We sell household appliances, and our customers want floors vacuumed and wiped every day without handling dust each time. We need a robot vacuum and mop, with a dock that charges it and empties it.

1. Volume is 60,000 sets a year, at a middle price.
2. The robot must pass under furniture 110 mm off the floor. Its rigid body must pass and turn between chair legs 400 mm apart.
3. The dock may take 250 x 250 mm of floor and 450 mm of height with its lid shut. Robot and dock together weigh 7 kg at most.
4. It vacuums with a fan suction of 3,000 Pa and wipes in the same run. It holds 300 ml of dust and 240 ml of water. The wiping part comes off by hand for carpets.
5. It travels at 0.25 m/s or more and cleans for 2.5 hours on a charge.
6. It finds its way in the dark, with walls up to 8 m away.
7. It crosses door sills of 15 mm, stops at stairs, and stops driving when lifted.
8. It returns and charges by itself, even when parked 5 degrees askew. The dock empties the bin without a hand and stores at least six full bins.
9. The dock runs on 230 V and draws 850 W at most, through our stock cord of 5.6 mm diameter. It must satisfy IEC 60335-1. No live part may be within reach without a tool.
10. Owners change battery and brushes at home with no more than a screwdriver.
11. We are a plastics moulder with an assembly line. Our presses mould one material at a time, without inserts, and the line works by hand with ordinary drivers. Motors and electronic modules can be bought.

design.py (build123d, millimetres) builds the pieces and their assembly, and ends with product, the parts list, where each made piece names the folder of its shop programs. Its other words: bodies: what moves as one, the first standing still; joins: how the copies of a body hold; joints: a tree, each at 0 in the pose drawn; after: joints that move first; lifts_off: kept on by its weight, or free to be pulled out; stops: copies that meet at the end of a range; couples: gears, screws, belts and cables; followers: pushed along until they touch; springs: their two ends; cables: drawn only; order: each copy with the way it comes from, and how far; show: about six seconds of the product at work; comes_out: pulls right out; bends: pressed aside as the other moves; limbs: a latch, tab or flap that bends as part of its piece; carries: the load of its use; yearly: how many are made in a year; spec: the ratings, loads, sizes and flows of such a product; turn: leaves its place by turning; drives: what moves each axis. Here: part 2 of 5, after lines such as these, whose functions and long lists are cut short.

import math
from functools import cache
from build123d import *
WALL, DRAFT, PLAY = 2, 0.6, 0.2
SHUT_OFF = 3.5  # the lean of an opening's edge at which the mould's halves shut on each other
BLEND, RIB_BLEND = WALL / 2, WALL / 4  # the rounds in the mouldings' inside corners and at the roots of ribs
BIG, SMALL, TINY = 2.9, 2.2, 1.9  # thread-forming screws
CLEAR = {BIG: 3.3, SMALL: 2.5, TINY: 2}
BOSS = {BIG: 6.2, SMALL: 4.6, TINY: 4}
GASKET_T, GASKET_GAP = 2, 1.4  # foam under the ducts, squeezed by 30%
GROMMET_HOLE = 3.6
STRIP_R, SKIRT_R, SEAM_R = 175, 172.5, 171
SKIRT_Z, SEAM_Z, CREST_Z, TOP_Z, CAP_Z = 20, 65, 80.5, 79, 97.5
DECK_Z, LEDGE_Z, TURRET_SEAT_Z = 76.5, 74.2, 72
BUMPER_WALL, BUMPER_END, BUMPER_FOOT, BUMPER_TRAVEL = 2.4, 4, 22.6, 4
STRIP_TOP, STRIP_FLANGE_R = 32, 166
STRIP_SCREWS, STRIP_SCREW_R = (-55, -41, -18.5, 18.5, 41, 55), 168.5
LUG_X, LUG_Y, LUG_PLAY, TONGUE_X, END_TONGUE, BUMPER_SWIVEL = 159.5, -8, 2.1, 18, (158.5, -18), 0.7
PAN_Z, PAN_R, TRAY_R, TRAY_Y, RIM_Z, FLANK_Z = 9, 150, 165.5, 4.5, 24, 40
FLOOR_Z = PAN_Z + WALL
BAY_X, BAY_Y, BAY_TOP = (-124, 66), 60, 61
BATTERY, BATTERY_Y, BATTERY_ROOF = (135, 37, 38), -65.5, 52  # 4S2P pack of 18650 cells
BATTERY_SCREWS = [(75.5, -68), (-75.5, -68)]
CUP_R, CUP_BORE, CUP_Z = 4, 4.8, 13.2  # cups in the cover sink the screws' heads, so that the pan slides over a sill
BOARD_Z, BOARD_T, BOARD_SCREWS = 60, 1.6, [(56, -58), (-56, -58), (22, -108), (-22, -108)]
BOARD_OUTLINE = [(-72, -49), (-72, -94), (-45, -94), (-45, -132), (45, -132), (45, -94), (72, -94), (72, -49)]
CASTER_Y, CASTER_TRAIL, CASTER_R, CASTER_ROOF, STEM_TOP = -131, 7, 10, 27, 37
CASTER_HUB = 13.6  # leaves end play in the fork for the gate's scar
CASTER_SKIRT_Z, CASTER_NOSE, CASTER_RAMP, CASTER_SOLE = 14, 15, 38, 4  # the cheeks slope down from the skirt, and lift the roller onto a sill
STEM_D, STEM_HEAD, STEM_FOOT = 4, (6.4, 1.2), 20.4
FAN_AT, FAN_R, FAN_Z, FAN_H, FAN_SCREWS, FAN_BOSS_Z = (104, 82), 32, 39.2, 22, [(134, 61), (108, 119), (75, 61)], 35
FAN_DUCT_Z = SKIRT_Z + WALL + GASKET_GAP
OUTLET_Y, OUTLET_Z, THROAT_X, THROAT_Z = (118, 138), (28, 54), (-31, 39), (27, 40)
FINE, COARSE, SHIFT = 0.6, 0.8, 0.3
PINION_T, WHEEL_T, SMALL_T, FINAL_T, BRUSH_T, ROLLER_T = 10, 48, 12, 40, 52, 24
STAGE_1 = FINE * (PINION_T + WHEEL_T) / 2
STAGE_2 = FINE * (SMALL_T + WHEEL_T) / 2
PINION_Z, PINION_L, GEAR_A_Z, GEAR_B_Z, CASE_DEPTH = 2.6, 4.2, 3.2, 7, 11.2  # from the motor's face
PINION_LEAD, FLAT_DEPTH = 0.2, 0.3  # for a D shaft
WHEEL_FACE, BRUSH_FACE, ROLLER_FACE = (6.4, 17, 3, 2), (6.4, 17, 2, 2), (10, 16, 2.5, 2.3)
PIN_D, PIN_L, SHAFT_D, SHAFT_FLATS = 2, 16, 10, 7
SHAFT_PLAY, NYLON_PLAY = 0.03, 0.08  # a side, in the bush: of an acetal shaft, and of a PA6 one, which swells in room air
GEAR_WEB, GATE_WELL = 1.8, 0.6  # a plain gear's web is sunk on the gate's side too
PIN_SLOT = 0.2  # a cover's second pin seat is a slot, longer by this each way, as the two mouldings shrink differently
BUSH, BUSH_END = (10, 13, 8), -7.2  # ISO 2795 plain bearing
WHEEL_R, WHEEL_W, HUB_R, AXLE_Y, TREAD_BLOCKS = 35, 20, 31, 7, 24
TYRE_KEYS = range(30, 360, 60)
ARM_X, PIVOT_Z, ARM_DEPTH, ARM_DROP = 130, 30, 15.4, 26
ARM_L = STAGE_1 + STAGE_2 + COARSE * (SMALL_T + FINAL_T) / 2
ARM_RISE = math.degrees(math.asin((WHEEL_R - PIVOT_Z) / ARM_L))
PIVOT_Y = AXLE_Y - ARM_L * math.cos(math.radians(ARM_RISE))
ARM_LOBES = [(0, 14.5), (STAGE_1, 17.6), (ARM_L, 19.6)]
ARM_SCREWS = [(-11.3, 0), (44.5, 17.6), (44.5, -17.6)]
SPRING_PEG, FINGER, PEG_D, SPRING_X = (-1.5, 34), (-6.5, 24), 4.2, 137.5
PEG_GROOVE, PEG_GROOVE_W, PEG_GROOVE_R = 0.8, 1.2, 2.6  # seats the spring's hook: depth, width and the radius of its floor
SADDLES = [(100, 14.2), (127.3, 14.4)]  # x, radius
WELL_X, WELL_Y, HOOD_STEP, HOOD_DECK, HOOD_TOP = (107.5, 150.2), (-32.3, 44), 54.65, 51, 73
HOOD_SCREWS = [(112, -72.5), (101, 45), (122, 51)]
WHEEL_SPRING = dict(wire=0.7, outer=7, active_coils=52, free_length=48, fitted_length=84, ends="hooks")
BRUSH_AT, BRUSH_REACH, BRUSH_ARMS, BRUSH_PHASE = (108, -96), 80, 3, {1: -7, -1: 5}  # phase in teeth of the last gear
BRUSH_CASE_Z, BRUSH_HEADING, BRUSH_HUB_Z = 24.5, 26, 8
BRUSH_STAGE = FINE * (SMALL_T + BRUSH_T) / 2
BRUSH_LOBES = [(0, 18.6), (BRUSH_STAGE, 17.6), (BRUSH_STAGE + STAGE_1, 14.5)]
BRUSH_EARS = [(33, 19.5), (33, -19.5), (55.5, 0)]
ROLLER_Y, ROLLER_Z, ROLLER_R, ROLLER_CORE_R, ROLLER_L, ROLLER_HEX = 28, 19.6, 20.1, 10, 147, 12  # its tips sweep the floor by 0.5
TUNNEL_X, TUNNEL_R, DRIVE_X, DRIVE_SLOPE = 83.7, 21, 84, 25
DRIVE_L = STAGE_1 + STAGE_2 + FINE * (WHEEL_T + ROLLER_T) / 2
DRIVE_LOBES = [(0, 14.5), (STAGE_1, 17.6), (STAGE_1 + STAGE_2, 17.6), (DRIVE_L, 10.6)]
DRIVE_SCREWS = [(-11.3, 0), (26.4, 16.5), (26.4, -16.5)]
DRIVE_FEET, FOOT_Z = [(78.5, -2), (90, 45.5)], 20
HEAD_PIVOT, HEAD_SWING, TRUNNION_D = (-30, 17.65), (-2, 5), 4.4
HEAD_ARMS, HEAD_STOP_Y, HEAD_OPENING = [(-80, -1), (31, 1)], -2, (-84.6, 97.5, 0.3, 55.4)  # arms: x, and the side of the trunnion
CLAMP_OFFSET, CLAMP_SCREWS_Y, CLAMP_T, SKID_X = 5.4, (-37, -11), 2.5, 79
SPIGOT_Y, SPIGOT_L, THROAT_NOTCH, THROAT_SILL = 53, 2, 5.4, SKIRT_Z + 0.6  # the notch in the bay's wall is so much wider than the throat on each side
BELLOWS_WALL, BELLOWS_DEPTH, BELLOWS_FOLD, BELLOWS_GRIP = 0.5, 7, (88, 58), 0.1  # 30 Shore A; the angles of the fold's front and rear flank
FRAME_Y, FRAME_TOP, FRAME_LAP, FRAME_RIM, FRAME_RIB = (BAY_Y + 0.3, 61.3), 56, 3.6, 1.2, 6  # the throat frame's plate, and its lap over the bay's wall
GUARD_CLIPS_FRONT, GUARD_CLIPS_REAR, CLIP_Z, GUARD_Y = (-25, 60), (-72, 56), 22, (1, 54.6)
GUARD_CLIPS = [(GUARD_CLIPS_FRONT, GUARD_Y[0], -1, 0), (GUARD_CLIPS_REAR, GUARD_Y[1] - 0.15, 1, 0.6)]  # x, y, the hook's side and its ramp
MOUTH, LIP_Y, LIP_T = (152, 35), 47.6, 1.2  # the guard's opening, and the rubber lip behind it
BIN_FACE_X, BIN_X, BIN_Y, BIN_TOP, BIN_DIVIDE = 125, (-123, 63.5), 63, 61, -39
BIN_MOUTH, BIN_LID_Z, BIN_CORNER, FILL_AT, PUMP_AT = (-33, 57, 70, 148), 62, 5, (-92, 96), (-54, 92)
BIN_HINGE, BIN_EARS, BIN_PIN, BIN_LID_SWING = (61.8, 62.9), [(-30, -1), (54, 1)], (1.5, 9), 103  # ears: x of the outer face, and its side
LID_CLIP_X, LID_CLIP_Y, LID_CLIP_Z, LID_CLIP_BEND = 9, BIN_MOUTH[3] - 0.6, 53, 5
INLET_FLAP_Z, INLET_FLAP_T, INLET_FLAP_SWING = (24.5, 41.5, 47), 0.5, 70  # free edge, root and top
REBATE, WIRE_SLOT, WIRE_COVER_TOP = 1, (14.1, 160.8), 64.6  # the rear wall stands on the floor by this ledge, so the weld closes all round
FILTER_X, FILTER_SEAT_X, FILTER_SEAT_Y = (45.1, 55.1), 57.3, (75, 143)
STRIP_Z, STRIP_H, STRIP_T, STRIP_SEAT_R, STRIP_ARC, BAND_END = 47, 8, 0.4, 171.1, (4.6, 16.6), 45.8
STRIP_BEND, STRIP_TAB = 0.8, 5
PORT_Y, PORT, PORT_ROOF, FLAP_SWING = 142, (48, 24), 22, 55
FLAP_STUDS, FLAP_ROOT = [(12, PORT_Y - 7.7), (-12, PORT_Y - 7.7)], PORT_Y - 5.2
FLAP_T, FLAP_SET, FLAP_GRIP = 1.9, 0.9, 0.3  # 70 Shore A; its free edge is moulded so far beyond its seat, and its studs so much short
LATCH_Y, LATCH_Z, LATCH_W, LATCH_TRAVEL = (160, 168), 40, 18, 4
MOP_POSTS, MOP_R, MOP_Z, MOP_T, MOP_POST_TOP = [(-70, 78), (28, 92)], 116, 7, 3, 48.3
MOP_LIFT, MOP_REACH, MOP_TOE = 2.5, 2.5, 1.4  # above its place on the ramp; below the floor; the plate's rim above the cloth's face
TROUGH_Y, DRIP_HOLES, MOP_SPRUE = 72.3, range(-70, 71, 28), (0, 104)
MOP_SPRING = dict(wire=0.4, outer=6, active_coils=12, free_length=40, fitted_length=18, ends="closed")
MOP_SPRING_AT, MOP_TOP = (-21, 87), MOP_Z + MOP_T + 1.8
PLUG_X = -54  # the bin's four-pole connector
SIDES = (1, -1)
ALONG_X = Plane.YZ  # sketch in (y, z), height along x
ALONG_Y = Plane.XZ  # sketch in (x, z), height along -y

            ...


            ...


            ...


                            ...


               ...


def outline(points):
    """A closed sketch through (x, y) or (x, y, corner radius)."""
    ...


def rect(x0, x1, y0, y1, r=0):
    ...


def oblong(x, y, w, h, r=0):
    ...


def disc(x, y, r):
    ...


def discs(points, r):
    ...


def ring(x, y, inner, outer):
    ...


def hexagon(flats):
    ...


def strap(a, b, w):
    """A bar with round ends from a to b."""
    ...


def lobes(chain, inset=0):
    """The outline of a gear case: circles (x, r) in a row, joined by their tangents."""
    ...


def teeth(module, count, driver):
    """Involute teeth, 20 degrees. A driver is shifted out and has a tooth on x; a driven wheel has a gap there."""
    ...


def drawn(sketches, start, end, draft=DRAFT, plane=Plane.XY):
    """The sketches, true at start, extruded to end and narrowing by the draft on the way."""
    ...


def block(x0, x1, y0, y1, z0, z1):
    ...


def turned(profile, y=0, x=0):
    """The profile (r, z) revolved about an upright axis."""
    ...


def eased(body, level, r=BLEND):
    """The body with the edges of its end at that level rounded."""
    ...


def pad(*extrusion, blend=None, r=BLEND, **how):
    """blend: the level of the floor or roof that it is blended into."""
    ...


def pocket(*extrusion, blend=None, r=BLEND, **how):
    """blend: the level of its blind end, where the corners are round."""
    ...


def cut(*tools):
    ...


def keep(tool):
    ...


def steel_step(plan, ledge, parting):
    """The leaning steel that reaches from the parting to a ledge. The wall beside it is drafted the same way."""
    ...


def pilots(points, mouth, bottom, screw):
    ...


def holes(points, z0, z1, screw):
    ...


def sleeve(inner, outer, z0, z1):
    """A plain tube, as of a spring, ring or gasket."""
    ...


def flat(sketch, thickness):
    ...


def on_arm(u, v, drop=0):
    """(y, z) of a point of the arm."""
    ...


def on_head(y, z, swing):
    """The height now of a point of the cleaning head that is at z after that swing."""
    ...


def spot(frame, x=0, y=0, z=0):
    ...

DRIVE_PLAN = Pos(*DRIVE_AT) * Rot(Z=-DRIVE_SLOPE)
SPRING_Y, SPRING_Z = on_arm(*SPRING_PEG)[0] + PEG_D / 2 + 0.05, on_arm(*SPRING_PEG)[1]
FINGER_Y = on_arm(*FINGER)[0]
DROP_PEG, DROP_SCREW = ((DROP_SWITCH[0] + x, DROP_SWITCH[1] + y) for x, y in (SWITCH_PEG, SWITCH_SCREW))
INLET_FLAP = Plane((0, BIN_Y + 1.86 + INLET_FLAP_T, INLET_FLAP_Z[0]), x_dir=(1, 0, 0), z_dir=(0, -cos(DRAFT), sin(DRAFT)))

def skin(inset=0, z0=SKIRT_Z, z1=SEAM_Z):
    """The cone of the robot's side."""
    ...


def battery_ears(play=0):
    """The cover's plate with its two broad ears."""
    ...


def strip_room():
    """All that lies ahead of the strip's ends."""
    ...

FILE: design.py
def make_bumper_strip():
    low = BUMPER_FOOT - WALL
    with BuildPart() as strip:
        add(turned([(STRIP_FLANGE_R, low), (STRIP_R - 2.2, low), (STRIP_R - 0.1, low + 2.6), (STRIP_R, STRIP_TOP - 0.6), (STRIP_R - 0.7, STRIP_TOP), (SKIRT_R + 0.15, STRIP_TOP), (SKIRT_R + 0.05, BUMPER_FOOT), (STRIP_FLANGE_R, BUMPER_FOOT)]))
        keep(strip_room())
        for s in SIDES:  # the flange is eased toward its ends, where it swings in
            pocket(disc(s * LUG_PLAY, TRAY_Y - BUMPER_TRAVEL / 2, TRAY_R + 0.4), low - 1, BUMPER_FOOT + 1, 0)
        pad([rect(s * TONGUE_X - 4, s * TONGUE_X + 4, -167, -156, 1) for s in SIDES], low, BUMPER_FOOT, 0)
        pad([rect(s * END_TONGUE[0], s * 169, END_TONGUE[1] - 4, END_TONGUE[1] + 4, 1) for s in SIDES], low, BUMPER_FOOT, 0)
        holes([bearing(a, STRIP_SCREW_R) for a in STRIP_SCREWS], low - 1, BUMPER_FOOT + 1, SMALL)
    return strip.part


def make_battery_cover():
    length, width, height = BATTERY
    with BuildPart() as cover:
        pad(battery_ears(), PAN_Z, FLOOR_Z, 0)
        ribs = [*(oblong(x, BATTERY_Y, 1.2, width - 4) for x in (-64, -22, 22, 64)), *(oblong(0, BATTERY_Y + s * 8, length - 2, 1.2) for s in SIDES)]
        pad(ribs, FLOOR_Z, BATTERY_ROOF - height - 0.1, 0)
        pad(discs(BATTERY_SCREWS, CUP_R), FLOOR_Z, CUP_Z)
        pocket(discs(BATTERY_SCREWS, CUP_BORE / 2), CUP_Z - WALL, PAN_Z - 1, -DRAFT)
        holes(BATTERY_SCREWS, PAN_Z, CUP_Z + 1, SMALL)
    return cover.part


def make_main_board():
    return flat(outline([(x, y, 3) for x, y in BOARD_OUTLINE]) - discs(BOARD_SCREWS, 1.25), BOARD_T)


def duct_run(w):
    """The fan duct's plan under the fan, inset by w."""
    return outline([(86 + w / 2, 62 + w, 6), (125 - w, 62 + w, 8), (126 - w, 94 - w / 2, 8), (100 - w / 2, 112 - w), (80 - w, 132 - w), (70 + w, 132 - w), (70 + w, 82 + w / 2, 6)])


def duct_tower(w):
    """Its plan beside the bin's outlet."""
    return rect(BAY_X[1] + w, 84 - w, 113.5 + w, 142.5 - w)


def duct_ears():
    return [strap(p, FAN_AT, 8) - disc(*FAN_AT, 18) for p in FAN_SCREWS]


def make_fan_duct():
    floor, roof = FAN_DUCT_Z, FAN_BOSS_Z + WALL
    with BuildPart() as duct:
        pad(duct_run(0), floor, roof)
        pad(duct_tower(0), floor, 59)
        pad(duct_ears(), FAN_BOSS_Z, roof)
        add((drawn(duct_run(-0.05), floor, FAN_BOSS_Z, -DRAFT) & steel_step(duct_ears(), FAN_BOSS_Z, floor)).solids())
        pad(discs(FAN_SCREWS, 3.4), roof, FAN_Z)
        pocket(duct_run(WALL), floor - 1, FAN_BOSS_Z, blend=FAN_BOSS_Z)
        pocket(duct_tower(WALL), floor - 1, 57, blend=57)
        pocket(disc(*FAN_AT, 14), FAN_BOSS_Z - 1, roof + 1, 0)
        pocket(rect(*OUTLET_Y, *OUTLET_Z, 2), BAY_X[1] - 1, BAY_X[1] + 3, 1, ALONG_X)
        pocket(discs(FAN_SCREWS, CLEAR[BIG] / 2), FAN_BOSS_Z - 1, FAN_Z + 1)
    return duct.part


def make_duct_gasket():
    return flat(duct_run(-1) + duct_tower(0) - duct_run(3) - duct_tower(3.5), GASKET_T)


def make_fan_gasket():
    return sleeve(28, 39, 0, 3.2)


def make_outlet_gasket():
    return flat(rect(OUTLET_Y[0] - 4, OUTLET_Y[1] + 4, OUTLET_Z[0] - 4.5, OUTLET_Z[1] + 4.5, 2) - rect(*OUTLET_Y, *OUTLET_Z, 2), 4)


def make_throat_gasket():
    return flat(rect(THROAT_X[0] - 7, THROAT_X[1] + 7, THROAT_Z[0] - 6, THROAT_Z[1] + 7, 2) - rect(*THROAT_X, *THROAT_Z, 2), 3)


def spigot_section(grow):
    return rect(THROAT_X[0] - 2.1 - grow, THROAT_X[1] + 2.1 + grow, THROAT_Z[0] - WALL - grow, THROAT_Z[1] + 2.3 + grow, 0.4 + grow)


def bellows_body(grow):
    """Two collars and the fold between them, grown outward from the spigots."""
    front, rear = SPIGOT_Y - grow * tan(BELLOWS_FOLD[0] / 2), FRAME_Y[0] - SPIGOT_L + grow * tan(BELLOWS_FOLD[1] / 2)
    stations = [(front, 0), (front + BELLOWS_DEPTH / tan(BELLOWS_FOLD[0]), BELLOWS_DEPTH), (rear - BELLOWS_DEPTH / tan(BELLOWS_FOLD[1]), BELLOWS_DEPTH), (rear, 0)]
    fold = Solid.make_loft([ALONG_Y.offset(-y) * spigot_section(grow + out).wire() for y, out in stations], ruled=True)
    return drawn(spigot_section(grow), SPIGOT_L - SPIGOT_Y, -BAY_Y, 0, ALONG_Y).fuse(fold)


def make_bellows():
    """Its collars are stretched over the floating throat and the frame's spigot, in silicone sealant. The head's own weight flexes it."""
    with BuildPart() as bellows:
        add(bellows_body(BELLOWS_WALL))
        cut(bellows_body(0))
    return bellows.part


def make_throat_frame():
    """It drops into the notch of the bay's wall with the cleaning head, and is the seat of the bin's gasket."""
    (front, rear), x0, x1 = FRAME_Y, THROAT_X[0] - THROAT_NOTCH, THROAT_X[1] + THROAT_NOTCH
    rim = lambda w: rect(x0 + PLAY + w, x1 - PLAY - w, THROAT_SILL + w, FRAME_TOP - w, 2 - w)
    lean = (FRAME_TOP - THROAT_SILL) * tan(0.55)
    with BuildPart() as frame:
        pad(outline([(front, THROAT_SILL), (rear, THROAT_SILL), (rear, FRAME_TOP), (front - lean, FRAME_TOP)]), x0 - FRAME_LAP, x1 + FRAME_LAP, 0, ALONG_X)
        pad(rim(0), -rear, SPIGOT_L - front, 0, ALONG_Y)
        cut(ALONG_Y.location * eased(drawn(rim(FRAME_RIM), SPIGOT_L - front, -BAY_Y, 0), -BAY_Y, RIB_BLEND))
        pad(spigot_section(BELLOWS_GRIP), -rear, SPIGOT_L - front, 0, ALONG_Y)
        pad(rect(x0 + 3, x1 - 3, FRAME_TOP - FRAME_RIM, FRAME_TOP), SPIGOT_L - front, FRAME_RIB - front, DRAFT, ALONG_Y)
        pocket(rect(*THROAT_X, *THROAT_Z, 2), -rear, SPIGOT_L - front, 0, ALONG_Y)
    return frame.part


# ---------------------------------------------------------------- Gear trains

def d_section(shaft, play=0):
    """The motor shaft's section, with its flat toward x."""
    return disc(0, 0, shaft / 2 - play) & rect(-2, shaft / 2 - FLAT_DEPTH - play, -2, 2)


def make_pinion(shaft):
    mouth = shaft / 2 + PINION_LEAD
    with BuildPart() as pinion:
        pad(teeth(FINE, PINION_T, True), 0, PINION_L, 0)
        cut(turned([(0, 0), (mouth, 0), (0, mouth)]))
        pocket(d_section(shaft), 0, PINION_L, 0)
    return pinion.part


def make_cluster_gear(small_module, face, length):
    web = ring(0, 0, 3.2, 11.6)
    with BuildPart() as gear:
        pad(teeth(FINE, WHEEL_T, False), 0, face, 0)
        if small_module:
            pad(teeth(small_module, SMALL_T, True), face, length, 0)
            pocket(web, -1, face - GEAR_WEB, 0)
        else:
            pocket(web, -1, GATE_WELL, 0)
            pocket(web, face + 1, GATE_WELL + GEAR_WEB, 0)
        pocket(disc(0, 0, PIN_D / 2 + 0.06), 0, length, 0)
    return gear.part


def output_gear(profile, z0, z1, end, collar, play=SHAFT_PLAY):
    """A gear with its hollow shaft; z = 0 is the outside of the case's wall."""
    pad(profile, z0, z1, 0)
    pad(disc(0, 0, collar), z0, WALL + PLAY)
    pad(disc(0, 0, SHAFT_D / 2 - play), WALL + PLAY, end, 0.5)


def flats(z0, z1):
    cut(*(drawn(rect(-8, 8, s * SHAFT_FLATS / 2, s * 8), z0, z1 - 1, -DRAFT) for s in SIDES))


def make_axle_gear():
    with BuildPart() as gear:
        output_gear(teeth(COARSE, FINAL_T, False), 11, ARM_DEPTH - 0.3, -16, 5.7)
        pocket(ring(0, 0, 5.4, 12.6), ARM_DEPTH, 13, 0)
        flats(BUSH_END - 0.3, -16)
        pocket(disc(0, 0, 3.05), ARM_DEPTH, -5)
        pilots([(0, 0)], -16, -6.5, BIG)
    return gear.part


def make_brush_gear():
    with BuildPart() as gear:
        output_gear(teeth(FINE, BRUSH_T, False), 2.8, 6.2, -13.5, 6.2, NYLON_PLAY)
        pocket(ring(0, 0, 5.4, 12.6), 7, 4.6, 0)
        flats(BUSH_END - 0.3, -13.5)
        pocket(disc(0, 0, 3.05), 7, -5)
        pilots([(0, 0)], -13.5, -6.5, SMALL)
    return gear.part


def make_roller_gear():
    with BuildPart() as gear:
        output_gear(teeth(FINE, ROLLER_T, True), GEAR_B_Z, CASE_DEPTH - 0.3, BUSH_END, 6.2)
        pocket(disc(0, 0, 3.05), CASE_DEPTH, 2.5)
        pocket(oblong(0, 0, 5.7, 5.7, 0.4), BUSH_END, 0.5)
    return gear.part


def bush_seat(x, y):
    pad(disc(x, y, 8.3), 0.5, BUSH_END)
    pocket(disc(x, y, BUSH[1] / 2 + 0.03), WALL, WALL - BUSH[2], 0.5)
    pocket(disc(x, y, SHAFT_D / 2 + 0.4), 0, BUSH_END - 1, 0)


def motor_screws(face):
    return [(0, s * face[1] / 2) for s in SIDES]


def motor_holes(face, frame, z0, z1):
    boss, _, thread, _ = face
    pocket([frame * disc(0, 0, boss / 2 + 0.1), *(frame * disc(*p, thread / 2 + 0.1) for p in motor_screws(face))], z0, z1, 0)


def cover_pin_seats():
    """A round seat for the first gear's pin and a slot for the second's."""
    d = PIN_D + 0.06
    return [disc(STAGE_1, 0, d / 2), strap((STAGE_1 + STAGE_2 - PIN_SLOT, 0), (STAGE_1 + STAGE_2 + PIN_SLOT, 0), d)]


def gear_case(plan, chain, screws, depth):
    """The tub of a gear case. Its screw bosses are drafted with the wall, inside and out."""
    pad([plan * lobes(chain), *(plan * boss for boss in discs(screws, 2.3))], depth, 0)
    pocket(plan * lobes(chain, 1.8), depth, WALL, blend=WALL)
    add((drawn([plan * boss for boss in discs(screws, 2.2)], depth, 0, -0.55) & drawn(plan * lobes(chain, 1), 0, depth, 0)).solids())


def arm_lever():
    return outline([(-9.5, 10), (2, 14), (2, SPRING_PEG[1] + 3.5, 3), (-4.5, SPRING_PEG[1] + 3.5, 3), (-9.5, FINGER[1] + 2, 4)])


def make_wheel_arm(side):
    pins = [(STAGE_1, 0), (STAGE_1 + STAGE_2, 0)]
    (u, v), hook = SPRING_PEG, SPRING_X - ARM_X
    with BuildPart() as arm:
        add(drawn(lobes(ARM_LOBES, -0.05), ARM_DEPTH, 3, -DRAFT) & steel_step(arm_lever(), 3, ARM_DEPTH))
        gear_case(Pos(), ARM_LOBES, ARM_SCREWS, ARM_DEPTH)
        pad(disc(*pins[0], 2.6), WALL, GEAR_A_Z - PLAY, 0)
        pad(disc(*pins[1], 2.6), WALL, GEAR_B_Z - PLAY)
        # the motor's sleeve is the pivot
        pad(ring(0, 0, 12.3, 14.2), 0, -32, 0.52)
        bush_seat(ARM_L, 0)
        # the spring's lever, with the finger that presses the drop switch
        pad(arm_lever(), 0, 3, 0)
        pad(disc(*SPRING_PEG, PEG_D / 2 + 0.05), 3, 12)
        groove = oblong(u - PEG_D / 2, v, PEG_D, 2 * PEG_D) - disc(u - PEG_D / 2 + PEG_GROOVE + PEG_GROOVE_R, v, PEG_GROOVE_R)
        pocket(groove, hook - PEG_GROOVE_W / 2, hook + PEG_GROOVE_W / 2, 0)
        pad(disc(*FINGER, 2), 0, -9)
        motor_holes(WHEEL_FACE, Pos(), -0.01, WALL + 0.01)
        pocket(discs(pins, PIN_D / 2 - 0.01), -1, GEAR_B_Z, 0)
        pilots(ARM_SCREWS, ARM_DEPTH, 3, SMALL)
        if side < 0:
            mirror(about=Plane.XZ, mode=Mode.REPLACE)
    return arm.part


def make_arm_cover():
    top = ARM_DEPTH + WALL
    with BuildPart() as cover:
        pad([lobes(ARM_LOBES), *discs(ARM_SCREWS[1:], 2.3)], ARM_DEPTH, top, 0)
        pad(ring(0, 0, 2.5, 4), top, WELL_X[1] - ARM_X - 0.4, 0)  # bears on the well's wall
        pad(disc(STAGE_1, 0, 2.6), ARM_DEPTH, 11)
        pad(disc(ARM_L, 0, 2.95), ARM_DEPTH, ARM_DEPTH - 5)
        pocket(disc(ARM_L, 0, 1.4), top + 1, ARM_DEPTH - 3.5)
        pocket(cover_pin_seats(), 10, top - 1, 0)
        holes(ARM_SCREWS, ARM_DEPTH - 0.01, top + 1, SMALL)
    return cover.part


def tyre_keys():
    return [Rot(Z=a) * rect(HUB_R - 1, HUB_R + 0.8, -1, 1) for a in TYRE_KEYS]


def make_wheel_hub():
    with BuildPart() as hub:
        pad(disc(0, 0, HUB_R), -1, -1 - WHEEL_W, 0.52)
        pad(tyre_keys(), -1, -1 - WHEEL_W, 0.52)
        pocket(disc(0, 0, HUB_R - WALL), -1, -16, blend=-16)
        pocket(disc(0, 0, HUB_R - WALL - 0.2), -1 - WHEEL_W, -18, 0)
        pad(disc(0, 0, 6.8), -16, BUSH_END - 0.3)
        pad([Rot(Z=a) * rect(6, HUB_R - 1, -0.7, 0.7) for a in range(0, 360, 60)], -16, -10)
        pocket(disc(0, 0, SHAFT_D / 2 - 0.05) & rect(-6, 6, -SHAFT_FLATS / 2 - 0.05, SHAFT_FLATS / 2 + 0.05), BUSH_END - 0.29, -16)
        holes([(0, 0)], -19, -15, BIG)
    return hub.part


def make_tyre():
    pitch = 360 / TREAD_BLOCKS
    with BuildPart() as tyre:
        pad(ring(0, 0, HUB_R - 0.4, WHEEL_R) - tyre_keys(), -1, -1 - WHEEL_W, 0)
        for row, (z0, z1) in enumerate(((-1, -1 - WHEEL_W / 2), (-1 - WHEEL_W, -1 - WHEEL_W / 2))):
            pocket([Rot(Z=pitch * (k + row / 2)) * outline([(WHEEL_R - 1.6, -1.1), (WHEEL_R + 1, -2), (WHEEL_R + 1, 2), (WHEEL_R - 1.6, 1.1)]) for k in range(TREAD_BLOCKS)], z0, z1, 0)
    return tyre.part


def hood_stop_y():
    """The lever meets the roof here when the wheel hangs."""
    v = (HOOD_STEP + WALL - on_arm(2, 0, ARM_DROP)[1]) / cos(ARM_RISE - ARM_DROP)
    return on_arm(2, v, ARM_DROP)[0] + 0.05


def hood_mouth():
    """The way of the arm, under the roof's front edge."""
    return drawn(rect(ARM_X - 0.8, WELL_X[1] + 0.6, -60, WELL_Y[0] + 1), PIVOT_Z - 1, HOOD_STEP) & steel_step(rect(100, 160, hood_stop_y(), 0), HOOD_STEP, PIVOT_Z - 1)


def finger_slot():
    """Lets the arm's finger through."""
    return drawn(rect(120.5, ARM_X, FINGER_Y - 2.4, FINGER_Y + 2.4), PIVOT_Z + 10, HOOD_DECK + 1, -SHUT_OFF)


def make_wheel_hood(side):
    (x0, x1), (y0, y1) = WELL_X, WELL_Y
    hook_y = SPRING_Y + WHEEL_SPRING["fitted_length"] + 0.05
    with BuildPart() as hood:
        pad(rect(x0 - WALL, ARM_X + 2.3, y0 - 1.7, y1 + WALL, 1), PIVOT_Z, HOOD_TOP)
        pad(rect(ARM_X, x1 + WALL, y0, y1 + WALL), PIVOT_Z, HOOD_STEP + WALL)
        pad(rect(ARM_X + 0.2, x1 + 1, hood_stop_y(), y0 + 1), HOOD_STEP, HOOD_STEP + WALL, 0)
        pad(rect(x1, x1 + 2.2, -54, y0 + 1), PIVOT_Z, 61)
        pad(rect(SADDLES[0][0], ARM_X - 0.3, -68.5, y0 - 0.1), PIVOT_Z, HOOD_DECK)
        pocket(outline([(x0, y0, 1.6), (ARM_X + 0.2, y0), (ARM_X + 0.2, y1), (x0, y1, 1.6)]), PIVOT_Z - 1, HOOD_TOP - WALL, blend=HOOD_TOP - WALL)
        pocket(outline([(ARM_X - 0.2, y0 - 3), (x1, y0 - 3), (x1, y1, 1.6), (ARM_X - 2, y1), (ARM_X - 2, y0), (ARM_X - 0.2, y0)]), PIVOT_Z - 1, HOOD_STEP, blend=HOOD_STEP)
        pocket(rect(SADDLES[0][0] + 2.4, SADDLES[1][0], -66.5, y0 - 1.8), PIVOT_Z - 1, HOOD_DECK - WALL, blend=HOOD_DECK - WALL)
        for x, r in SADDLES:
            pocket(disc(PIVOT_Y, PIVOT_Z, r), x - 1, x + 3, 0, ALONG_X)
        cut(hood_mouth(), finger_slot())
        # the spring's hook, the switch's peg and boss, and three ears with their webs
        pad(rect(SPRING_X - 1.4, SPRING_X + 1.4, hook_y, hook_y + 12), SPRING_Z + 4, HOOD_STEP + 1, -DRAFT)
        pad(rect(ARM_X + 1, x1, hook_y + 8, hook_y + 9.4), SPRING_Z + 1, HOOD_STEP + 1, -DRAFT)
        pocket(rect(SPRING_X - 3, SPRING_X + 3, hook_y + 4, hook_y + 5.6), SPRING_Z - 1, SPRING_Z + 5, -DRAFT)
        pad(disc(*DROP_PEG, 0.93), HOOD_DECK, HOOD_DECK + 3, 0)
        pad(disc(*DROP_SCREW, BOSS[TINY] / 2), HOOD_DECK - 5, HOOD_DECK - 1, -DRAFT)
        pilots([DROP_SCREW], HOOD_DECK, HOOD_DECK - 5.1, TINY)
        pad([rect(108, 116, -76.3, -67.5, 1), rect(97, x0 - 1, 41, 49, 1), rect(118, 126, y1 + 1, 55, 1)], PIVOT_Z, PIVOT_Z + WALL, 0)
        pad([rect(97.5, x0 - 1, 40, 41.4), *(rect(x, x + 1.4, y1 + 1, 54) for x in (117, 125.6)), *(rect(x, x + 1.4, -75, -67.5) for x in (107, 115.6))], PIVOT_Z, PIVOT_Z + 8)
        holes(HOOD_SCREWS, PIVOT_Z - 1, PIVOT_Z + WALL + 0.01, BIG)
        if side < 0:
            mirror(about=Plane.YZ, mode=Mode.REPLACE)
    return hood.part


def make_spring(sizes):
    return sleeve(sizes["outer"] - 2 * sizes["wire"], sizes["outer"], 0, sizes["fitted_length"])


def make_brush_case():
    with BuildPart() as case:
        pad(lobes(BRUSH_LOBES), CASE_DEPTH, 0)
        pad([strap(ear, (min(ear[0], 45), ear[1] / 2), 7.6) for ear in BRUSH_EARS], CASE_DEPTH - WALL, CASE_DEPTH, 0)
        pocket(lobes(BRUSH_LOBES, 1.8), CASE_DEPTH, WALL, blend=WALL)
        bush_seat(0, 0)
        pad(disc(BRUSH_STAGE, 0, 2.6), WALL + PLAY, -2.5)
        pocket(disc(BRUSH_STAGE, 0, PIN_D / 2 - 0.01), 3, -1.4, 0)
        holes(BRUSH_EARS, CASE_DEPTH + 1, CASE_DEPTH - 3, BIG)
    return case.part


def make_brush_lid():
    top = CASE_DEPTH + WALL
    with BuildPart() as lid:
        pad([lobes(BRUSH_LOBES), *(strap(ear, (min(ear[0], 45), ear[1] / 2), 7.6) for ear in BRUSH_EARS)], CASE_DEPTH, top, 0)
        pad(disc(0, 0, 3.9), CASE_DEPTH, 6.4)
        pad(disc(0, 0, 2.95), 6.4, 2.5)
        pocket(disc(0, 0, 1.6), top + 1, 4)
        pad(disc(BRUSH_STAGE, 0, 2.6), CASE_DEPTH, 10.2)
        pad(disc(BRUSH_STAGE, 0, 2.6), top, top + 2.6)
        pocket(disc(BRUSH_STAGE, 0, PIN_D / 2 + 0.03), 10, top + 1.5, 0)
        motor_holes(BRUSH_FACE, Pos(BRUSH_STAGE + STAGE_1, 0), CASE_DEPTH - 1, top + 1)
        holes(BRUSH_EARS, CASE_DEPTH - 1, top + 1, BIG)
    return lid.part


def tuft_slots():
    return drawn([Rot(Z=360 / BRUSH_ARMS * k) * rect(7.2, 15, -1.85, 1.85) for k in range(BRUSH_ARMS)], BRUSH_HUB_Z + 1.8, 17, -DRAFT)


def make_brush_hub():
    """z = 0 is the floor."""
    low, seat = BRUSH_HUB_Z, BRUSH_CASE_Z - 13.5
    with BuildPart() as hub:
        add(turned([(0, seat - 1.6), (2.6, seat - 1.6), (2.8, low), (12.5, low, 3), (13.5, low + 6), (11.9, low + 6), (11.2, low + 1.8, 1), (6.7, low + 1.8), (6.5, 16.7), (0, 16.7)]))
        pocket(disc(0, 0, SHAFT_D / 2 - 0.05) & rect(-6, 6, -SHAFT_FLATS / 2 - 0.05, SHAFT_FLATS / 2 + 0.05), 16.71, seat)
        cut(tuft_slots())
        holes([(0, 0)], low, seat + 1, SMALL)
    return hub.part


def make_tuft():
    """A bundle of nylon bristles in its sleeve, bent by the floor."""
    root = BRUSH_HUB_Z + 1.85
    with BuildPart() as tuft:
        pad(outline([(7.3, root), (13.6, root), (22, 5.2), (30, 4.2), (30, 7.2), (23.2, 8.2), (14.6, root + 3), (7.3, root + 3)]), -1.8, 1.8, 0, ALONG_Y)
        side = drawn(outline([(29, 4.7), (BRUSH_REACH, 0.1), (BRUSH_REACH, 2.3), (29, 6.9)]), -10, 10, 0, ALONG_Y)
        add([side & drawn(outline([(29, k * 0.6 - 0.45), (BRUSH_REACH, k * 2.1 - 0.85), (BRUSH_REACH, k * 2.1 + 0.85), (29, k * 0.6 + 0.45)]), 0, 9, 0) for k in range(-2, 3)])
    return tuft.part

# ---------------------------------------------------------------- Roller

def make_roller_case():
    """Drawn in (y, z) of the robot, z outward from the motor's face."""
    at = lambda points: [spot(DRIVE_PLAN, *p)[:2] for p in points]
    pins = at([(STAGE_1, 0), (STAGE_1 + STAGE_2, 0)])
    (x_front, y_front), (x_rear, y_rear) = DRIVE_FEET
    with BuildPart() as case:
        pad(rect(y_front - 4, y_front + 4, FOOT_Z, FOOT_Z + 2.2), 0.5, x_front - DRIVE_X - 4.2, 0.52)
        pad(rect(ROLLER_Y + 8, y_rear + 4, FOOT_Z, FOOT_Z + 2.2), CASE_DEPTH, 0, 0.52)
        gear_case(DRIVE_PLAN, DRIVE_LOBES, DRIVE_SCREWS, CASE_DEPTH)
        pad(disc(*pins[0], 2.6), -2.5, GEAR_A_Z - PLAY, 0)
        pad(disc(*pins[1], 2.6), WALL, GEAR_B_Z - PLAY)
        bush_seat(ROLLER_Y, ROLLER_Z)
        motor_holes(ROLLER_FACE, DRIVE_PLAN, -1, WALL + 0.01)
        pocket(disc(*pins[0], PIN_D / 2 - 0.01), GEAR_B_Z, -1.4, 0)
        pocket(disc(*pins[1], PIN_D / 2 - 0.01), GEAR_B_Z, 1, 0)
        pilots(at(DRIVE_SCREWS), CASE_DEPTH, 3, SMALL)
        cut(*foot_holes(3))
    return case.part


def foot_holes(reach):
    return [drawn(disc(y, x - DRIVE_X, CLEAR[BIG] / 2), -FOOT_Z - reach, -FOOT_Z + 0.1, 0, ALONG_Y) for x, y in DRIVE_FEET]


def make_roller_case_cover():
    top = CASE_DEPTH + WALL
    pins = [(STAGE_1, 0), (STAGE_1 + STAGE_2, 0)]
    with BuildPart() as cover:
        pad([lobes(DRIVE_LOBES), *discs(DRIVE_SCREWS[1:], 2.3)], CASE_DEPTH, top, 0)
        pad(discs(pins, 2.6), top, top + 2.6, 0)
        pad(disc(DRIVE_L, 0, 2.95), CASE_DEPTH, CASE_DEPTH - 5)
        pocket(disc(DRIVE_L, 0, 1.4), top + 1, CASE_DEPTH - 3.5)
        pocket(cover_pin_seats(), 10, top + 1.5, 0)
        holes(DRIVE_SCREWS, CASE_DEPTH - 0.01, top + 1, SMALL)
    return cover.part


def throat_tool(end=SPIGOT_Y + 2):
    return drawn(rect(*THROAT_X, *THROAT_Z, 2), -SPIGOT_Y, -ROLLER_Y, DRAFT, ALONG_Y) + drawn(rect(*THROAT_X, *THROAT_Z, 2), -SPIGOT_Y, -end, 0, ALONG_Y)


def under_trunnions():
    """The steel under each arm's trunnion and lug."""
    (y, z), r, lug = HEAD_PIVOT, TRUNNION_D / 2, on_head(HEAD_STOP_Y, FOOT_Z, HEAD_SWING[1]) - 2.6
    return [steel for x, s in HEAD_ARMS for steel in (steel_step(rect(x + s * 0.8, x + s * 5.5, y - r, y + r), z, PAN_Z), steel_step(rect(x + s * 0.8, x + s * 6, HEAD_STOP_Y - 4, HEAD_STOP_Y), lug, PAN_Z))]


def drive_notch():
    """For the seat of the drive's bush."""
    foot, top = (8.5 + rise * tan(SHUT_OFF) + 0.05 for rise in (ROLLER_Z - PAN_Z + 1, -8.5))
    return drawn(outline([(ROLLER_Y - foot, PAN_Z - 1), (ROLLER_Y + foot, PAN_Z - 1), (ROLLER_Y + top, ROLLER_Z + 8.5, 8.4), (ROLLER_Y - top, ROLLER_Z + 8.5, 8.4)]), TUNNEL_X - 4, TUNNEL_X + 3, 0, ALONG_X)


def make_roller_housing():
    half = lambda r, foot: [(r + foot, PAN_Z), (r, FOOT_Z), (r - 0.25, ROLLER_Z + r, r - 0.8)]
    arch = lambda r, foot: drawn(outline([(ROLLER_Y + s * y, *rest) for s in SIDES for y, *rest in half(r, foot)[::s]]), -100, 100, 0, ALONG_X)
    tunnel = arch(TUNNEL_R, 0.12) & drawn(rect(-TUNNEL_X + 2.1, TUNNEL_X - 2.1, 0, 60), PAN_Z - 1, 50)
    body = arch(TUNNEL_R + WALL, 0.12) & drawn(rect(-TUNNEL_X, TUNNEL_X, 0, 60), PAN_Z, 50)
    front, rear = ROLLER_Y - TUNNEL_R - 1, ROLLER_Y + TUNNEL_R + 1
    low, high = on_head(HEAD_OPENING[2], FLOOR_Z, HEAD_SWING[0]), on_head(HEAD_STOP_Y, FOOT_Z, HEAD_SWING[1])
    (x_front, y_front), (x_rear, y_rear) = DRIVE_FEET
    with BuildPart() as housing:
        add(body)
        add(drawn(rect(THROAT_X[0] - 2.3, THROAT_X[1] + 2.3, ROLLER_Y, SPIGOT_Y), FOOT_Z, ROLLER_Z + TUNNEL_R + WALL - 0.2) & drawn(rect(-60, 60, THROAT_Z[0] - WALL, 60), -SPIGOT_Y - 1, -ROLLER_Y, -DRAFT, ALONG_Y))
        # each arm meets the pan as the head sinks; its lug meets the clamp as it rises
        for x, s in HEAD_ARMS:
            pad(rect(x - 1.2, x + 1.2, HEAD_PIVOT[0] - 4, front + 0.8), low, CLIP_Z)
            pad(disc(*HEAD_PIVOT, TRUNNION_D / 2), x, x + s * 5.5, 0, ALONG_X)
            pad(rect(x, x + s * 6, HEAD_STOP_Y - 4, HEAD_STOP_Y), high - 2.6, high, 0)
        flanks = drawn([rect(x - 1.25, x + 1.25, HEAD_PIVOT[0] - 4, front) for x, _ in HEAD_ARMS], low, CLIP_Z, -DRAFT)
        add([s for steel in under_trunnions() for s in (flanks & steel).solids()])
        # loops for the guard's clips, and the drive's two bosses on their webs
        for xs, wall, y, s in ((GUARD_CLIPS_FRONT, front, GUARD_Y[0], -1), (GUARD_CLIPS_REAR, rear, GUARD_Y[1] - 0.15, 1)):
            pad([rect(x - 6.4, x + 6.4, wall - s * 0.5, y + s * 1.9) - rect(x - 4.8, x + 4.8, wall - s, y + s * 0.2) for x in xs], low + 0.5, CLIP_Z)
        pad(disc(x_front, y_front, BOSS[BIG] / 2) + rect(x_front - 1, x_front + 1, y_front, front + 0.5), low + 0.5, FOOT_Z)
        pad(disc(x_rear, y_rear, BOSS[BIG] / 2) + rect(TUNNEL_X - 1, x_rear, y_rear - 1, y_rear + 1), PAN_Z, FOOT_Z)
        pilots(DRIVE_FEET, FOOT_Z, PAN_Z - 1, BIG)
        cut(tunnel, throat_tool())
        # the idle end's bearing block slides up between two ribs, against a third
        ribs = [rect(-TUNNEL_X + 1, -77.5, ROLLER_Y + s * 6.4, ROLLER_Y + s * 8.2) for s in SIDES]
        add([drawn(ribs, FLOOR_Z, 45, -DRAFT * 0.9) & body, drawn(rect(-TUNNEL_X + 1, -77.5, ROLLER_Y - 0.8, ROLLER_Y + 0.8), ROLLER_Z + 6.1, 45, -DRAFT) & body])
        cut(drive_notch())
    return housing.part


def make_head_clamp():
    """Closes a trunnion's saddle."""
    with BuildPart() as clamp:
        pad(rect(-3.8, 3.8, CLAMP_SCREWS_Y[0] - 4, HEAD_STOP_Y + 0.5, 1), 0, CLAMP_T, 0)
        holes([(0, y) for y in CLAMP_SCREWS_Y], -1, CLAMP_T + 1, BIG)
    return clamp.part


def core_section():
    return disc(0, 0, ROLLER_CORE_R) - hexagon(ROLLER_HEX) - [Rot(Z=60 * k) * rect(-1.03, 1.03, 7.6, 12) for k in range(6)]


def make_roller_core():
    with BuildPart() as core:
        pad(core_section(), -ROLLER_L / 2, ROLLER_L / 2, 0)
    return core.part


def make_blade():
    return flat(rect(-ROLLER_L / 2 + 0.2, ROLLER_L / 2 - 0.2, 7.65, ROLLER_R, 0.6), 2)


def make_bristle_strip():
    with BuildPart() as strip:
        pad(rect(-ROLLER_L / 2 + 0.2, ROLLER_L / 2 - 0.2, 7.65, 11), 0, 2, 0)
        pad([outline([(x - 1.5, 11), (x + 1.5, 11), (x + 2.8, ROLLER_R), (x - 2.8, ROLLER_R)]) for x in range(-70, 71, 7)], 0.3, 1.7, 0)
    return strip.part


def make_roller_cap(driven):
    """z = 0 is the core's end."""
    with BuildPart() as cap:
        pad(disc(0, 0, 12), 0, WALL, 0)
        pad(hexagon(ROLLER_HEX - 0.06), 0, -8)
        if driven:  # a crowned square, so that the roller can be swung in
            pad(oblong(0, 0, 5.4, 5.4), 4.2, WALL, 0)
            pad(oblong(0, 0, 5.4, 5.4), 4.2, 8.5, 9)
            pocket(disc(0, 0, 4), -8, -0.2)
            pocket(disc(0, 0, 1.1), -1, 6)
        else:
            pad(disc(0, 0, 2.45), WALL, 3.2, 0)
            pocket(ring(0, 0, 3, 4.4), -8, -0.2)
            pocket(disc(0, 0, 1.49), 4, -3.6, 0)
            pocket(disc(0, 0, 1.49), -8, -4.8, 0)
    return cap.part


def make_bearing_block():
    """Drawn in (y, z) about the roller's axis; z = 0 is its outer face."""
    with BuildPart() as part:
        pad(rect(-6, 6, PAN_Z - ROLLER_Z + 0.05, 6, 1), 4.2, 0)
        pocket(disc(0, 0, 3.49), 5, 1.2, 0)
        pocket(disc(0, 0, 2.6), -1, 2, 0)
        pocket(rect(-4, 4, -8.8, -5.6, 0.6), 5, 1.5)
    return part.part


def clip_taper(x, y):
    """A guard's clip narrows toward its hook."""
    return drawn(oblong(x, y, 8.8, 10), PAN_Z - WALL, 30, SHUT_OFF)


def make_roller_guard():
    """The front clips hook square; the rear ones have a ramp, and let go when the rear edge is pulled with some 20 N."""
    (y0, y1), low = GUARD_Y, PAN_Z - WALL
    clip = lambda y, s, ramp: outline([(y - s * 0.15, low), (y, CLIP_Z + 0.05), (y + s * 0.9, CLIP_Z + 0.05 + ramp), (y + s * 0.9, CLIP_Z + 1),
                                       (y - s * 0.3, CLIP_Z + 2.6), (y - s * 1.2, CLIP_Z + 2.6), (y - s * 1.6, low)])
    with BuildPart() as guard:
        pad(rect(-TUNNEL_X, HEAD_OPENING[1] - 0.8, y0 + 0.15, y1 - 0.3, 2), low, PAN_Z, 0)
        pocket(oblong(0, ROLLER_Y, *MOUTH, 2), PAN_Z, low - 1, -DRAFT)
        # the lip's groove, ramped on both sides, and the skids that lift the head over an edge
        ribs = [[(LIP_Y, low), (LIP_Y - 2, low), (LIP_Y - 0.8, low - 1.8), (LIP_Y, low - 1.8)], [(LIP_Y + LIP_T, low), (LIP_Y + LIP_T + 4, low), (LIP_Y + LIP_T + 1, low - 1.8), (LIP_Y + LIP_T, low - 1.8)]]
        pad([outline(rib) for rib in ribs], -MOUTH[0] / 2, MOUTH[0] / 2, 0, ALONG_X)
        skid = drawn(outline([(y0 + 1, low + 0.3), (ROLLER_Y - 5, 0, 10), (ROLLER_Y + 5, 0, 10), (y1 - 1, low + 0.3)]), -100, 100, 0, ALONG_X)
        add([skid & drawn(oblong(s * SKID_X, ROLLER_Y, 2.4, 60), low + 0.3, -1) for s in SIDES])
        for xs, y, s, ramp in GUARD_CLIPS:
            add([drawn(clip(y, s, ramp), x - 5, x + 5, 0, ALONG_X) & clip_taper(x, y) for x in xs])
    return guard.part


def make_floor_lip():
    """Stops what the roller flings back, and closes the suction at the floor."""
    return flat(rect(-MOUTH[0] / 2, MOUTH[0] / 2, 0.1, PAN_Z - WALL, 1), LIP_T)


# ---------------------------------------------------------------- Caster

def make_caster_fork():
    top = CASTER_ROOF - 0.1
    ramp = [(-CASTER_NOSE, CASTER_SKIRT_Z), ((CASTER_SKIRT_Z - CASTER_SOLE) / tan(CASTER_RAMP) - CASTER_NOSE, CASTER_SOLE, 3)]
    side = outline([(-20, top - 1), (-20, CASTER_SKIRT_Z), *ramp, (CASTER_TRAIL + 4.2, CASTER_SOLE, 3), (CASTER_TRAIL + 7, top - 1)])
    cheek = drawn(side, -12, 12, 0, ALONG_X) & drawn(disc(0, 0, 18.3), 0, top, 0)
    with BuildPart() as fork:
        add(turned([(0, top), (5, top), (5, top - 0.6), (19.3, top - 0.6, 2), (19.5, CASTER_SKIRT_Z), (17.9, CASTER_SKIRT_Z), (17.6, top - 2.4, 0.8), (0, top - 2.4)]))
        add([cheek & drawn(rect(s * 7.2, s * 9.8, -20, 20), top - 1, 4) for s in SIDES])
        pad(disc(0, 0, 3.8), top - 2, 21.6, 0)
        pocket(disc(0, 0, 1.98), 21, top + 1, 0)
        pocket(disc(CASTER_TRAIL, CASTER_R, PIN_D / 2 - 0.01), -12, 12, 0, ALONG_X)
    return fork.part


def make_caster_roller():
    end = CASTER_HUB / 2
    with BuildPart() as roller:
        add(turned([(1.08, -end), (3, -end), (3.15, -1), (6.8, -1), (7, -6.6), (8.7, -6.6, 0.6), (CASTER_R + 0.2, 0, 9), (8.7, 6.6, 0.6), (7, 6.6), (6.8, 1), (3.15, 1), (3, end), (1.08, end), (1.02, 0)]))
    return roller.part


def make_caster_stem():
    r, head, neck = STEM_D / 2, STEM_HEAD[0] / 2, STEM_FOOT + STEM_HEAD[1]
    with BuildPart() as stem:
        add(turned([(0, STEM_FOOT), (head, STEM_FOOT, 0.3), (head, neck), (r, neck), (r, STEM_TOP + 2), (r - 0.3, STEM_TOP + 2.3), (0, STEM_TOP + 2.3)]))
        pocket(ring(0, 0, 1.6, 3), STEM_TOP + 0.15, STEM_TOP + 0.8, 0)  # for a DIN 6799 clip
    return stem.part


# ---------------------------------------------------------------- Bin, tank and mop

def strip_seat(side):
    x0, x1 = (side * STRIP_SEAT_R * sin(a) for a in (STRIP_ARC[0] - 0.5, BAND_END))
    ring_cut = turned([(STRIP_SEAT_R, STRIP_Z - 0.1), (175, STRIP_Z - 0.5), (175, STRIP_Z + STRIP_H + 0.5), (STRIP_SEAT_R, STRIP_Z + STRIP_H + 0.1)])
    return ring_cut & block(x0, x1, 100, 180, 0, 70)


def bin_rear_tools():
    """The latch's window, which reaches below its whole stroke, and the seats and terminal slots of the charging strips."""
    tab = STRIP_SEAT_R * sin(STRIP_ARC[0]) - 1
    return [strip_seat(1), strip_seat(-1), drawn([rect(-8, 8, LATCH_Z - LATCH_TRAVEL - 0.3, 57.5, 2), *(oblong(s * tab, STRIP_Z + STRIP_H / 2, 2.4, STRIP_H + 0.6) for s in SIDES)], -180, -165, DRAFT, ALONG_Y) - skin(WALL)]


def make_bin_body():
    """Moulded roof up; the floor is welded on."""
    low, roof = SKIRT_Z + WALL, BIN_TOP - WALL
    inside = skin(WALL, SKIRT_Z - 1, SEAM_Z + 1)
    with BuildPart() as part:
        add(skin(1) & drawn(rect(*BIN_X, BIN_Y, 200, BIN_CORNER), BIN_TOP, low))
        add((skin(0, SKIRT_Z, SEAM_Z - 0.3) - inside) & drawn(rect(-BIN_FACE_X - 0.2, BIN_FACE_X + 0.2, 100, 200), SKIRT_Z, SEAM_Z))
        pocket(disc(0, 0, skin_r(BIN_TOP) - WALL + 0.02), BIN_TOP, SEAM_Z, -DRAFT)
        pocket(rect(BIN_X[0] - PLAY, BIN_X[1] + PLAY, 100, 200) & disc(0, 0, skin_r(low) - WALL + REBATE), SKIRT_Z - 1, low, 0)
        tank = rect(BIN_X[0] + 1.8, BIN_DIVIDE - 0.7, BIN_Y + 1.8, 200, BIN_CORNER - WALL)
        dust = rect(BIN_DIVIDE + 0.7, BIN_X[1] - 1.8, BIN_Y + 1.8, 200, BIN_CORNER - WALL)
        under_roof = turned([(0, low - 2), (skin_r(low - 2) - WALL, low - 2), (skin_r(roof) - WALL, roof, BLEND), (0, roof)])
        cut(*(eased(drawn(room, low - 1, roof), roof) & under_roof for room in (tank, dust)))
        # the latch's shaft, the ribs that the filter's gasket bears on, and the tubes round the mop's posts
        walls = [rect(-19, 19, LATCH_Y[0] - 1.9, 175) - rect(-17.6, 17.6, LATCH_Y[0] - 0.45, 176), *(rect(s * (LATCH_W / 2 + 0.45), s * (LATCH_W / 2 + 1.6), LATCH_Y[0] - 1, 166) for s in SIDES),
                 *(rect(FILTER_SEAT_X + 0.1, BIN_X[1] - 1.2, y - s * 1.4, y) for s, y in zip(SIDES, FILTER_SEAT_Y))]
        add([s for wall in walls for s in (drawn(wall, low, roof + 0.5, -0.52) & skin(1)).solids()])
        pad(discs(MOP_POSTS, 5.8), low, roof + 0.5, -0.52)
        pocket(disc(*MOP_POSTS[0], 4.5), low - 1, BIN_TOP + 1, 0.52)
        pocket(disc(*MOP_POSTS[1], 4.5), low - 1, roof, 0.52)  # blind, as it lies inside the lid's gasket
        # the lip that the lid's clip catches under, sloped to the clip's swing so that it bends by 0.6 only; and the lugs of the hinge
        pad(rect(LID_CLIP_X - 8, LID_CLIP_X + 8, BIN_MOUTH[3] + 0.1, BIN_MOUTH[3] + 1.6), LID_CLIP_Z, roof + 0.5, -DRAFT)
        slope = outline([(LID_CLIP_Y + 0.1, LID_CLIP_Z), (LID_CLIP_Y + 1.2, LID_CLIP_Z), (LID_CLIP_Y + 1.2, roof), (BIN_MOUTH[3], roof)])
        add(drawn(slope, *BIN_MOUTH[:2], 0, ALONG_X) & steel_step(oblong(LID_CLIP_X, LID_CLIP_Y, 12, 10), LID_CLIP_Z, roof))
        y, z = BIN_HINGE
        lug = drawn(outline([(y - 1.6, z - 1.7, 1.2), (BIN_Y + 0.2, z - 1.7), (BIN_Y + 0.2, roof), (BIN_Y + 2.2, roof), (BIN_Y + 2.2, z + 1.8, 1), (y - 1.6, z + 1.8, 1.5)]), -60, 70, 0, ALONG_X)
        add([lug & drawn(rect(x + s * PLAY, x + s * 4.4, 55, 70), roof + 1, SEAM_Z) for x, s in BIN_EARS])
        pocket(disc(y, z, BIN_PIN[0] / 2 - 0.01), -60, 70, 0, ALONG_X)
        # inlet and outlet are notches, whose sills stand on the floor
        pocket([rect(*THROAT_X, BIN_Y - 1, BIN_Y + 3)], THROAT_Z[1], low - 1, -DRAFT)
        pocket([rect(BIN_X[1] - 3, BIN_X[1] + 1, *OUTLET_Y)], OUTLET_Z[1], low - 1, -DRAFT)
        pocket([rect(*BIN_MOUTH, 3) - oblong(MOP_POSTS[1][0], MOP_POSTS[1][1] - 12, 15, 39, 0), disc(*FILL_AT, 7), disc(*PUMP_AT, GROMMET_HOLE / 2), oblong(0, 165.9, 14.5, 5.2),
                *(oblong(s * WIRE_SLOT[0], WIRE_SLOT[1], 6, 2.2, 1) for s in SIDES)], roof - 0.01, BIN_TOP + 1, 0)
        cut(*bin_rear_tools())
    return part.part


def make_bin_floor():
    top = SKIRT_Z + WALL
    with BuildPart() as floor:
        pad(rect(*BIN_X, BIN_Y, 200, BIN_CORNER) & disc(0, 0, skin_r(top) - WALL + REBATE - 0.1), SKIRT_Z, top, 0)
        pad([rect(THROAT_X[0] - 0.1, THROAT_X[1] + 0.1, BIN_Y, BIN_Y + 1.8)], top, THROAT_Z[0])
        pad([rect(BIN_X[1] - 1.8, BIN_X[1], OUTLET_Y[0] - 0.2, OUTLET_Y[1] + 0.2)], top, OUTLET_Z[0])
        pad([rect(x, x + 1.2, FILTER_SEAT_Y[0] + 0.1, FILTER_SEAT_Y[1] - 0.1) for x in (FILTER_X[0] - 1.25, FILTER_SEAT_X)], top, top + 3, 0)
        # the emptying port lies in the floor, with a low ramp all round; its flap swings down into the dock
        pad(oblong(0, PORT_Y, PORT[0] + 7.6, PORT[1] + 7.6, 5.5), top, PORT_ROOF + WALL, 45)
        pocket(oblong(0, PORT_Y, *PORT, 2), SKIRT_Z - 1, PORT_ROOF)
        pocket([oblong(0, PORT_Y + 3, PORT[0] - 6, PORT[1] - 10, 2), *discs(FLAP_STUDS, 1.5)], PORT_ROOF - 1, PORT_ROOF + 3, 0)
        # the mop's guides and the pocket of its spring, the pump's seat and the peg of the latch's spring
        pad(disc(*MOP_SPRING_AT, 5), top, MOP_TOP + MOP_SPRING["fitted_length"] + WALL)
        pocket(disc(*MOP_SPRING_AT, 3.3), MOP_TOP + MOP_SPRING["fitted_length"], SKIRT_Z - 1, -DRAFT)
        pad(discs(MOP_POSTS, 4.25), top, MOP_POST_TOP - MOP_Z - MOP_REACH)
        pocket(discs(MOP_POSTS, 2.7), MOP_POST_TOP - MOP_Z - MOP_REACH + 0.5, SKIRT_Z - 1, -0.52)
        pad(ring(*PUMP_AT, 6, 7.6), top, top + 3, 0)
        pocket(disc(*PUMP_AT, 1.5), SKIRT_Z - 1, top + 1, 0)
        pad(ring(0, sum(LATCH_Y) / 2, 1, 2.4), top, top + 3, 0)
        pad([oblong(s * 7, sum(LATCH_Y) / 2, 1.6, 5) for s in SIDES], top, LATCH_Z - LATCH_TRAVEL - 0.05)  # stop the latch
    return floor.part


def make_bin_lid():
    """Hinged at the front; a heel on each ear stops it open. The clip lets go when the rear tab is pulled with some 15 N."""
    x0, x1, y0, y1 = BIN_MOUTH
    low, (y, z) = BIN_LID_Z, BIN_HINGE
    top = low + 0.5 - LID_CLIP_Z
    clip = [(LID_CLIP_Y + u, LID_CLIP_Z + v) for u, v in ((-1.6, top), (-0.15, top), (-0.15, 0.15), (0.6, -0.6), (0.6, -1), (-0.4, -2.6), (-1.3, -2.6))]
    with BuildPart() as lid:
        pad([rect(x0 - 4, x1 + 4, y0 - 4, y1 + 4, 5), rect(22, 38, y1, y1 + 9, 3)], low, low + WALL, 0)
        pad([rect(x0 + 0.2, x0 + 1.6, y0 + 4, y1 - 4), rect(FILTER_X[0] - 1.45, FILTER_X[0] - 0.05, y0 + 2, y1 - 1)], low, low - 3, 0)
        for x, s in BIN_EARS:
            pad(disc(y, z, 1.7) + rect(y - 3, y, z - 0.5, low + WALL) + rect(y, y0 - 2, low, low + WALL) - disc(y, z, BIN_PIN[0] / 2 + 0.08), x, x - s * 5, 0, ALONG_X)
        add(drawn(outline(clip), x0, x1, 0, ALONG_X) & drawn(oblong(LID_CLIP_X, y1, 10, 10), low + 0.5, LID_CLIP_Z - 3))
    return lid.part


def make_inlet_flap():
    """It hangs inside the inlet: either fan's suction lifts it, and it falls shut on the dirt."""
    with BuildPart() as flap:
        pad(rect(THROAT_X[0] - 3, THROAT_X[1] + 3, 0, INLET_FLAP_Z[2] - INLET_FLAP_Z[0], 1.5), 0, INLET_FLAP_T, 0, INLET_FLAP)
    return flap.part


def wire_run(w):
    """The plan of the wires' way over the bin's roof, inset by w."""
    start, turn = BIN_Y + 6.6 - 2 * w, WIRE_SLOT[1] + 2.3 - w
    return outline([(PLUG_X - 9 + w, start), (PLUG_X + 9 - w, start), (PLUG_X + 9 - w, 148 + w / 2, 3 + w), (-39 - w / 2, 155.4 + w, 3 + w), (19 - w, 155.4 + w, 2 - w), (19 - w, turn, 2 - w), (-38 + w / 4, turn, 6 - w), (PLUG_X - 9 + w, 150 - w / 2, 8 - w)])


def make_wire_cover():
    """Shuts in the wires from the strips and the pump, up to the back of the connector."""
    with BuildPart() as cover:
        pad(wire_run(0), BIN_TOP, WIRE_COVER_TOP)
        pocket(wire_run(1.1), BIN_TOP - 1, WIRE_COVER_TOP - 1.1, blend=WIRE_COVER_TOP - 1.1, r=0.55)
    return cover.part


def make_lid_gasket():
    x0, x1, y0, y1 = BIN_MOUTH
    return flat(rect(x0 - 4, x1 + 4, y0 - 4, y1 + 4, 5) - rect(*BIN_MOUTH, 3), 1.5)


def make_filter_gasket():
    (y0, y1), low = FILTER_SEAT_Y, SKIRT_Z + WALL
    return flat(rect(y0 - 2.5, y1 + 2.5, low, BIN_TOP - 0.6, 1) - rect(y0 + 1.5, y1 - 1.5, low + 3.5, BIN_TOP - 3.6, 1), 3)


def make_fill_plug():
    with BuildPart() as plug:
        add(turned([(0, 2), (10, 2, 1), (10, 0), (7.15, 0), (7.15, -2.1), (7.7, -2.4), (6.5, -5), (5, -5), (5.2, 0), (0, 0)]))
        pad(rect(8, 17, -3.5, 3.5, 2), 0, 1.5, 0)
    return plug.part


def make_flap():
    """Its own spring keeps it shut under a full bin, and the dock's suction draws it open. Two barbed studs are pulled through the port's roof."""
    barb, length = PORT_ROOF + WALL - FLAP_GRIP, PORT[1] - 1.4
    seat = [(PORT_Y - length / 2, PORT_ROOF), (FLAP_ROOT, PORT_ROOF), (PORT_Y + length / 2, PORT_ROOF + FLAP_SET)]
    with BuildPart() as flap:
        pad(oblong(0, PORT_Y, PORT[0] - 2, length, 2), SKIRT_Z, PORT_ROOF + WALL, 0)
        keep(drawn(outline([*seat, *((y, z - FLAP_T) for y, z in seat[::-1])]), -PORT[0] / 2, PORT[0] / 2, 0, ALONG_X))
        add([turned([(0, PORT_ROOF), (1.55, PORT_ROOF), (1.55, barb), (2.15, barb), (2.15, barb + 0.4), (1, barb + 3), (0, barb + 3)], y, x) for x, y in FLAP_STUDS])
    return flap.part


def make_latch():
    """Drawn in (x, z), height along -y."""
    (y0, y1), top = LATCH_Y, BIN_TOP - WALL - 0.05
    with BuildPart() as latch:
        pad(rect(-LATCH_W / 2, LATCH_W / 2, LATCH_Z, top, 1), -y1, -y0, 0.52, ALONG_Y)
        hook = outline([(163.6, top - 1), (y1 + 0.25, top - 1), (y1 + 0.25, SEAM_Z + 3.4), (y1 - 0.4, SEAM_Z + 3.4), (163.6, SEAM_Z - 0.4)])
        add(drawn(hook, -8, 8, 0, ALONG_X) & drawn(rect(-7, 7, LATCH_Z, DECK_Z), -y1 - 1, -y0, 0.52, ALONG_Y))
        pocket(rect(-7, 7, LATCH_Z + 2.2, top - 2, 1), -y1 - 1, -y0 - 1.8, DRAFT, ALONG_Y)
        pad(disc(0, (y0 + y1) / 2, 2), LATCH_Z + 0.5, LATCH_Z - 2.5, 0)
    return latch.part


def make_charging_strip():
    """Bent round the bin's rear wall, with a solder tab at its inner end. z = 0 is its middle."""
    a0, a1 = STRIP_ARC
    r0, r1, bend = STRIP_SEAT_R + 0.05, STRIP_SEAT_R + 0.05 + STRIP_T, STRIP_BEND
    with BuildPart() as strip:
        pad(ring(0, 0, r0, r1) & outline([(0, 0), (0, 200), (200 * tan(a1 - a0), 200)]), -STRIP_H / 2, STRIP_H / 2, 0)
        tab = (ring(0, r0 - bend, bend, bend + STRIP_T) & rect(-3, 0, r0 - bend, r1 + 1)) + rect(-bend - STRIP_T, -bend, r0 - bend - STRIP_TAB, r0 - bend)
        pad(tab, -STRIP_H / 2, STRIP_H / 2, 0)
    return strip.part


def trough(w):
    """The water's way on the mop plate: from under the pump to the middle, and from there to both ends."""
    return strap((DRIP_HOLES[0] - 4, TROUGH_Y), (DRIP_HOLES[-1] + 4, TROUGH_Y), w) + strap(PUMP_AT, (0, TROUGH_Y), w) + disc(*PUMP_AT, w / 2 + 3)
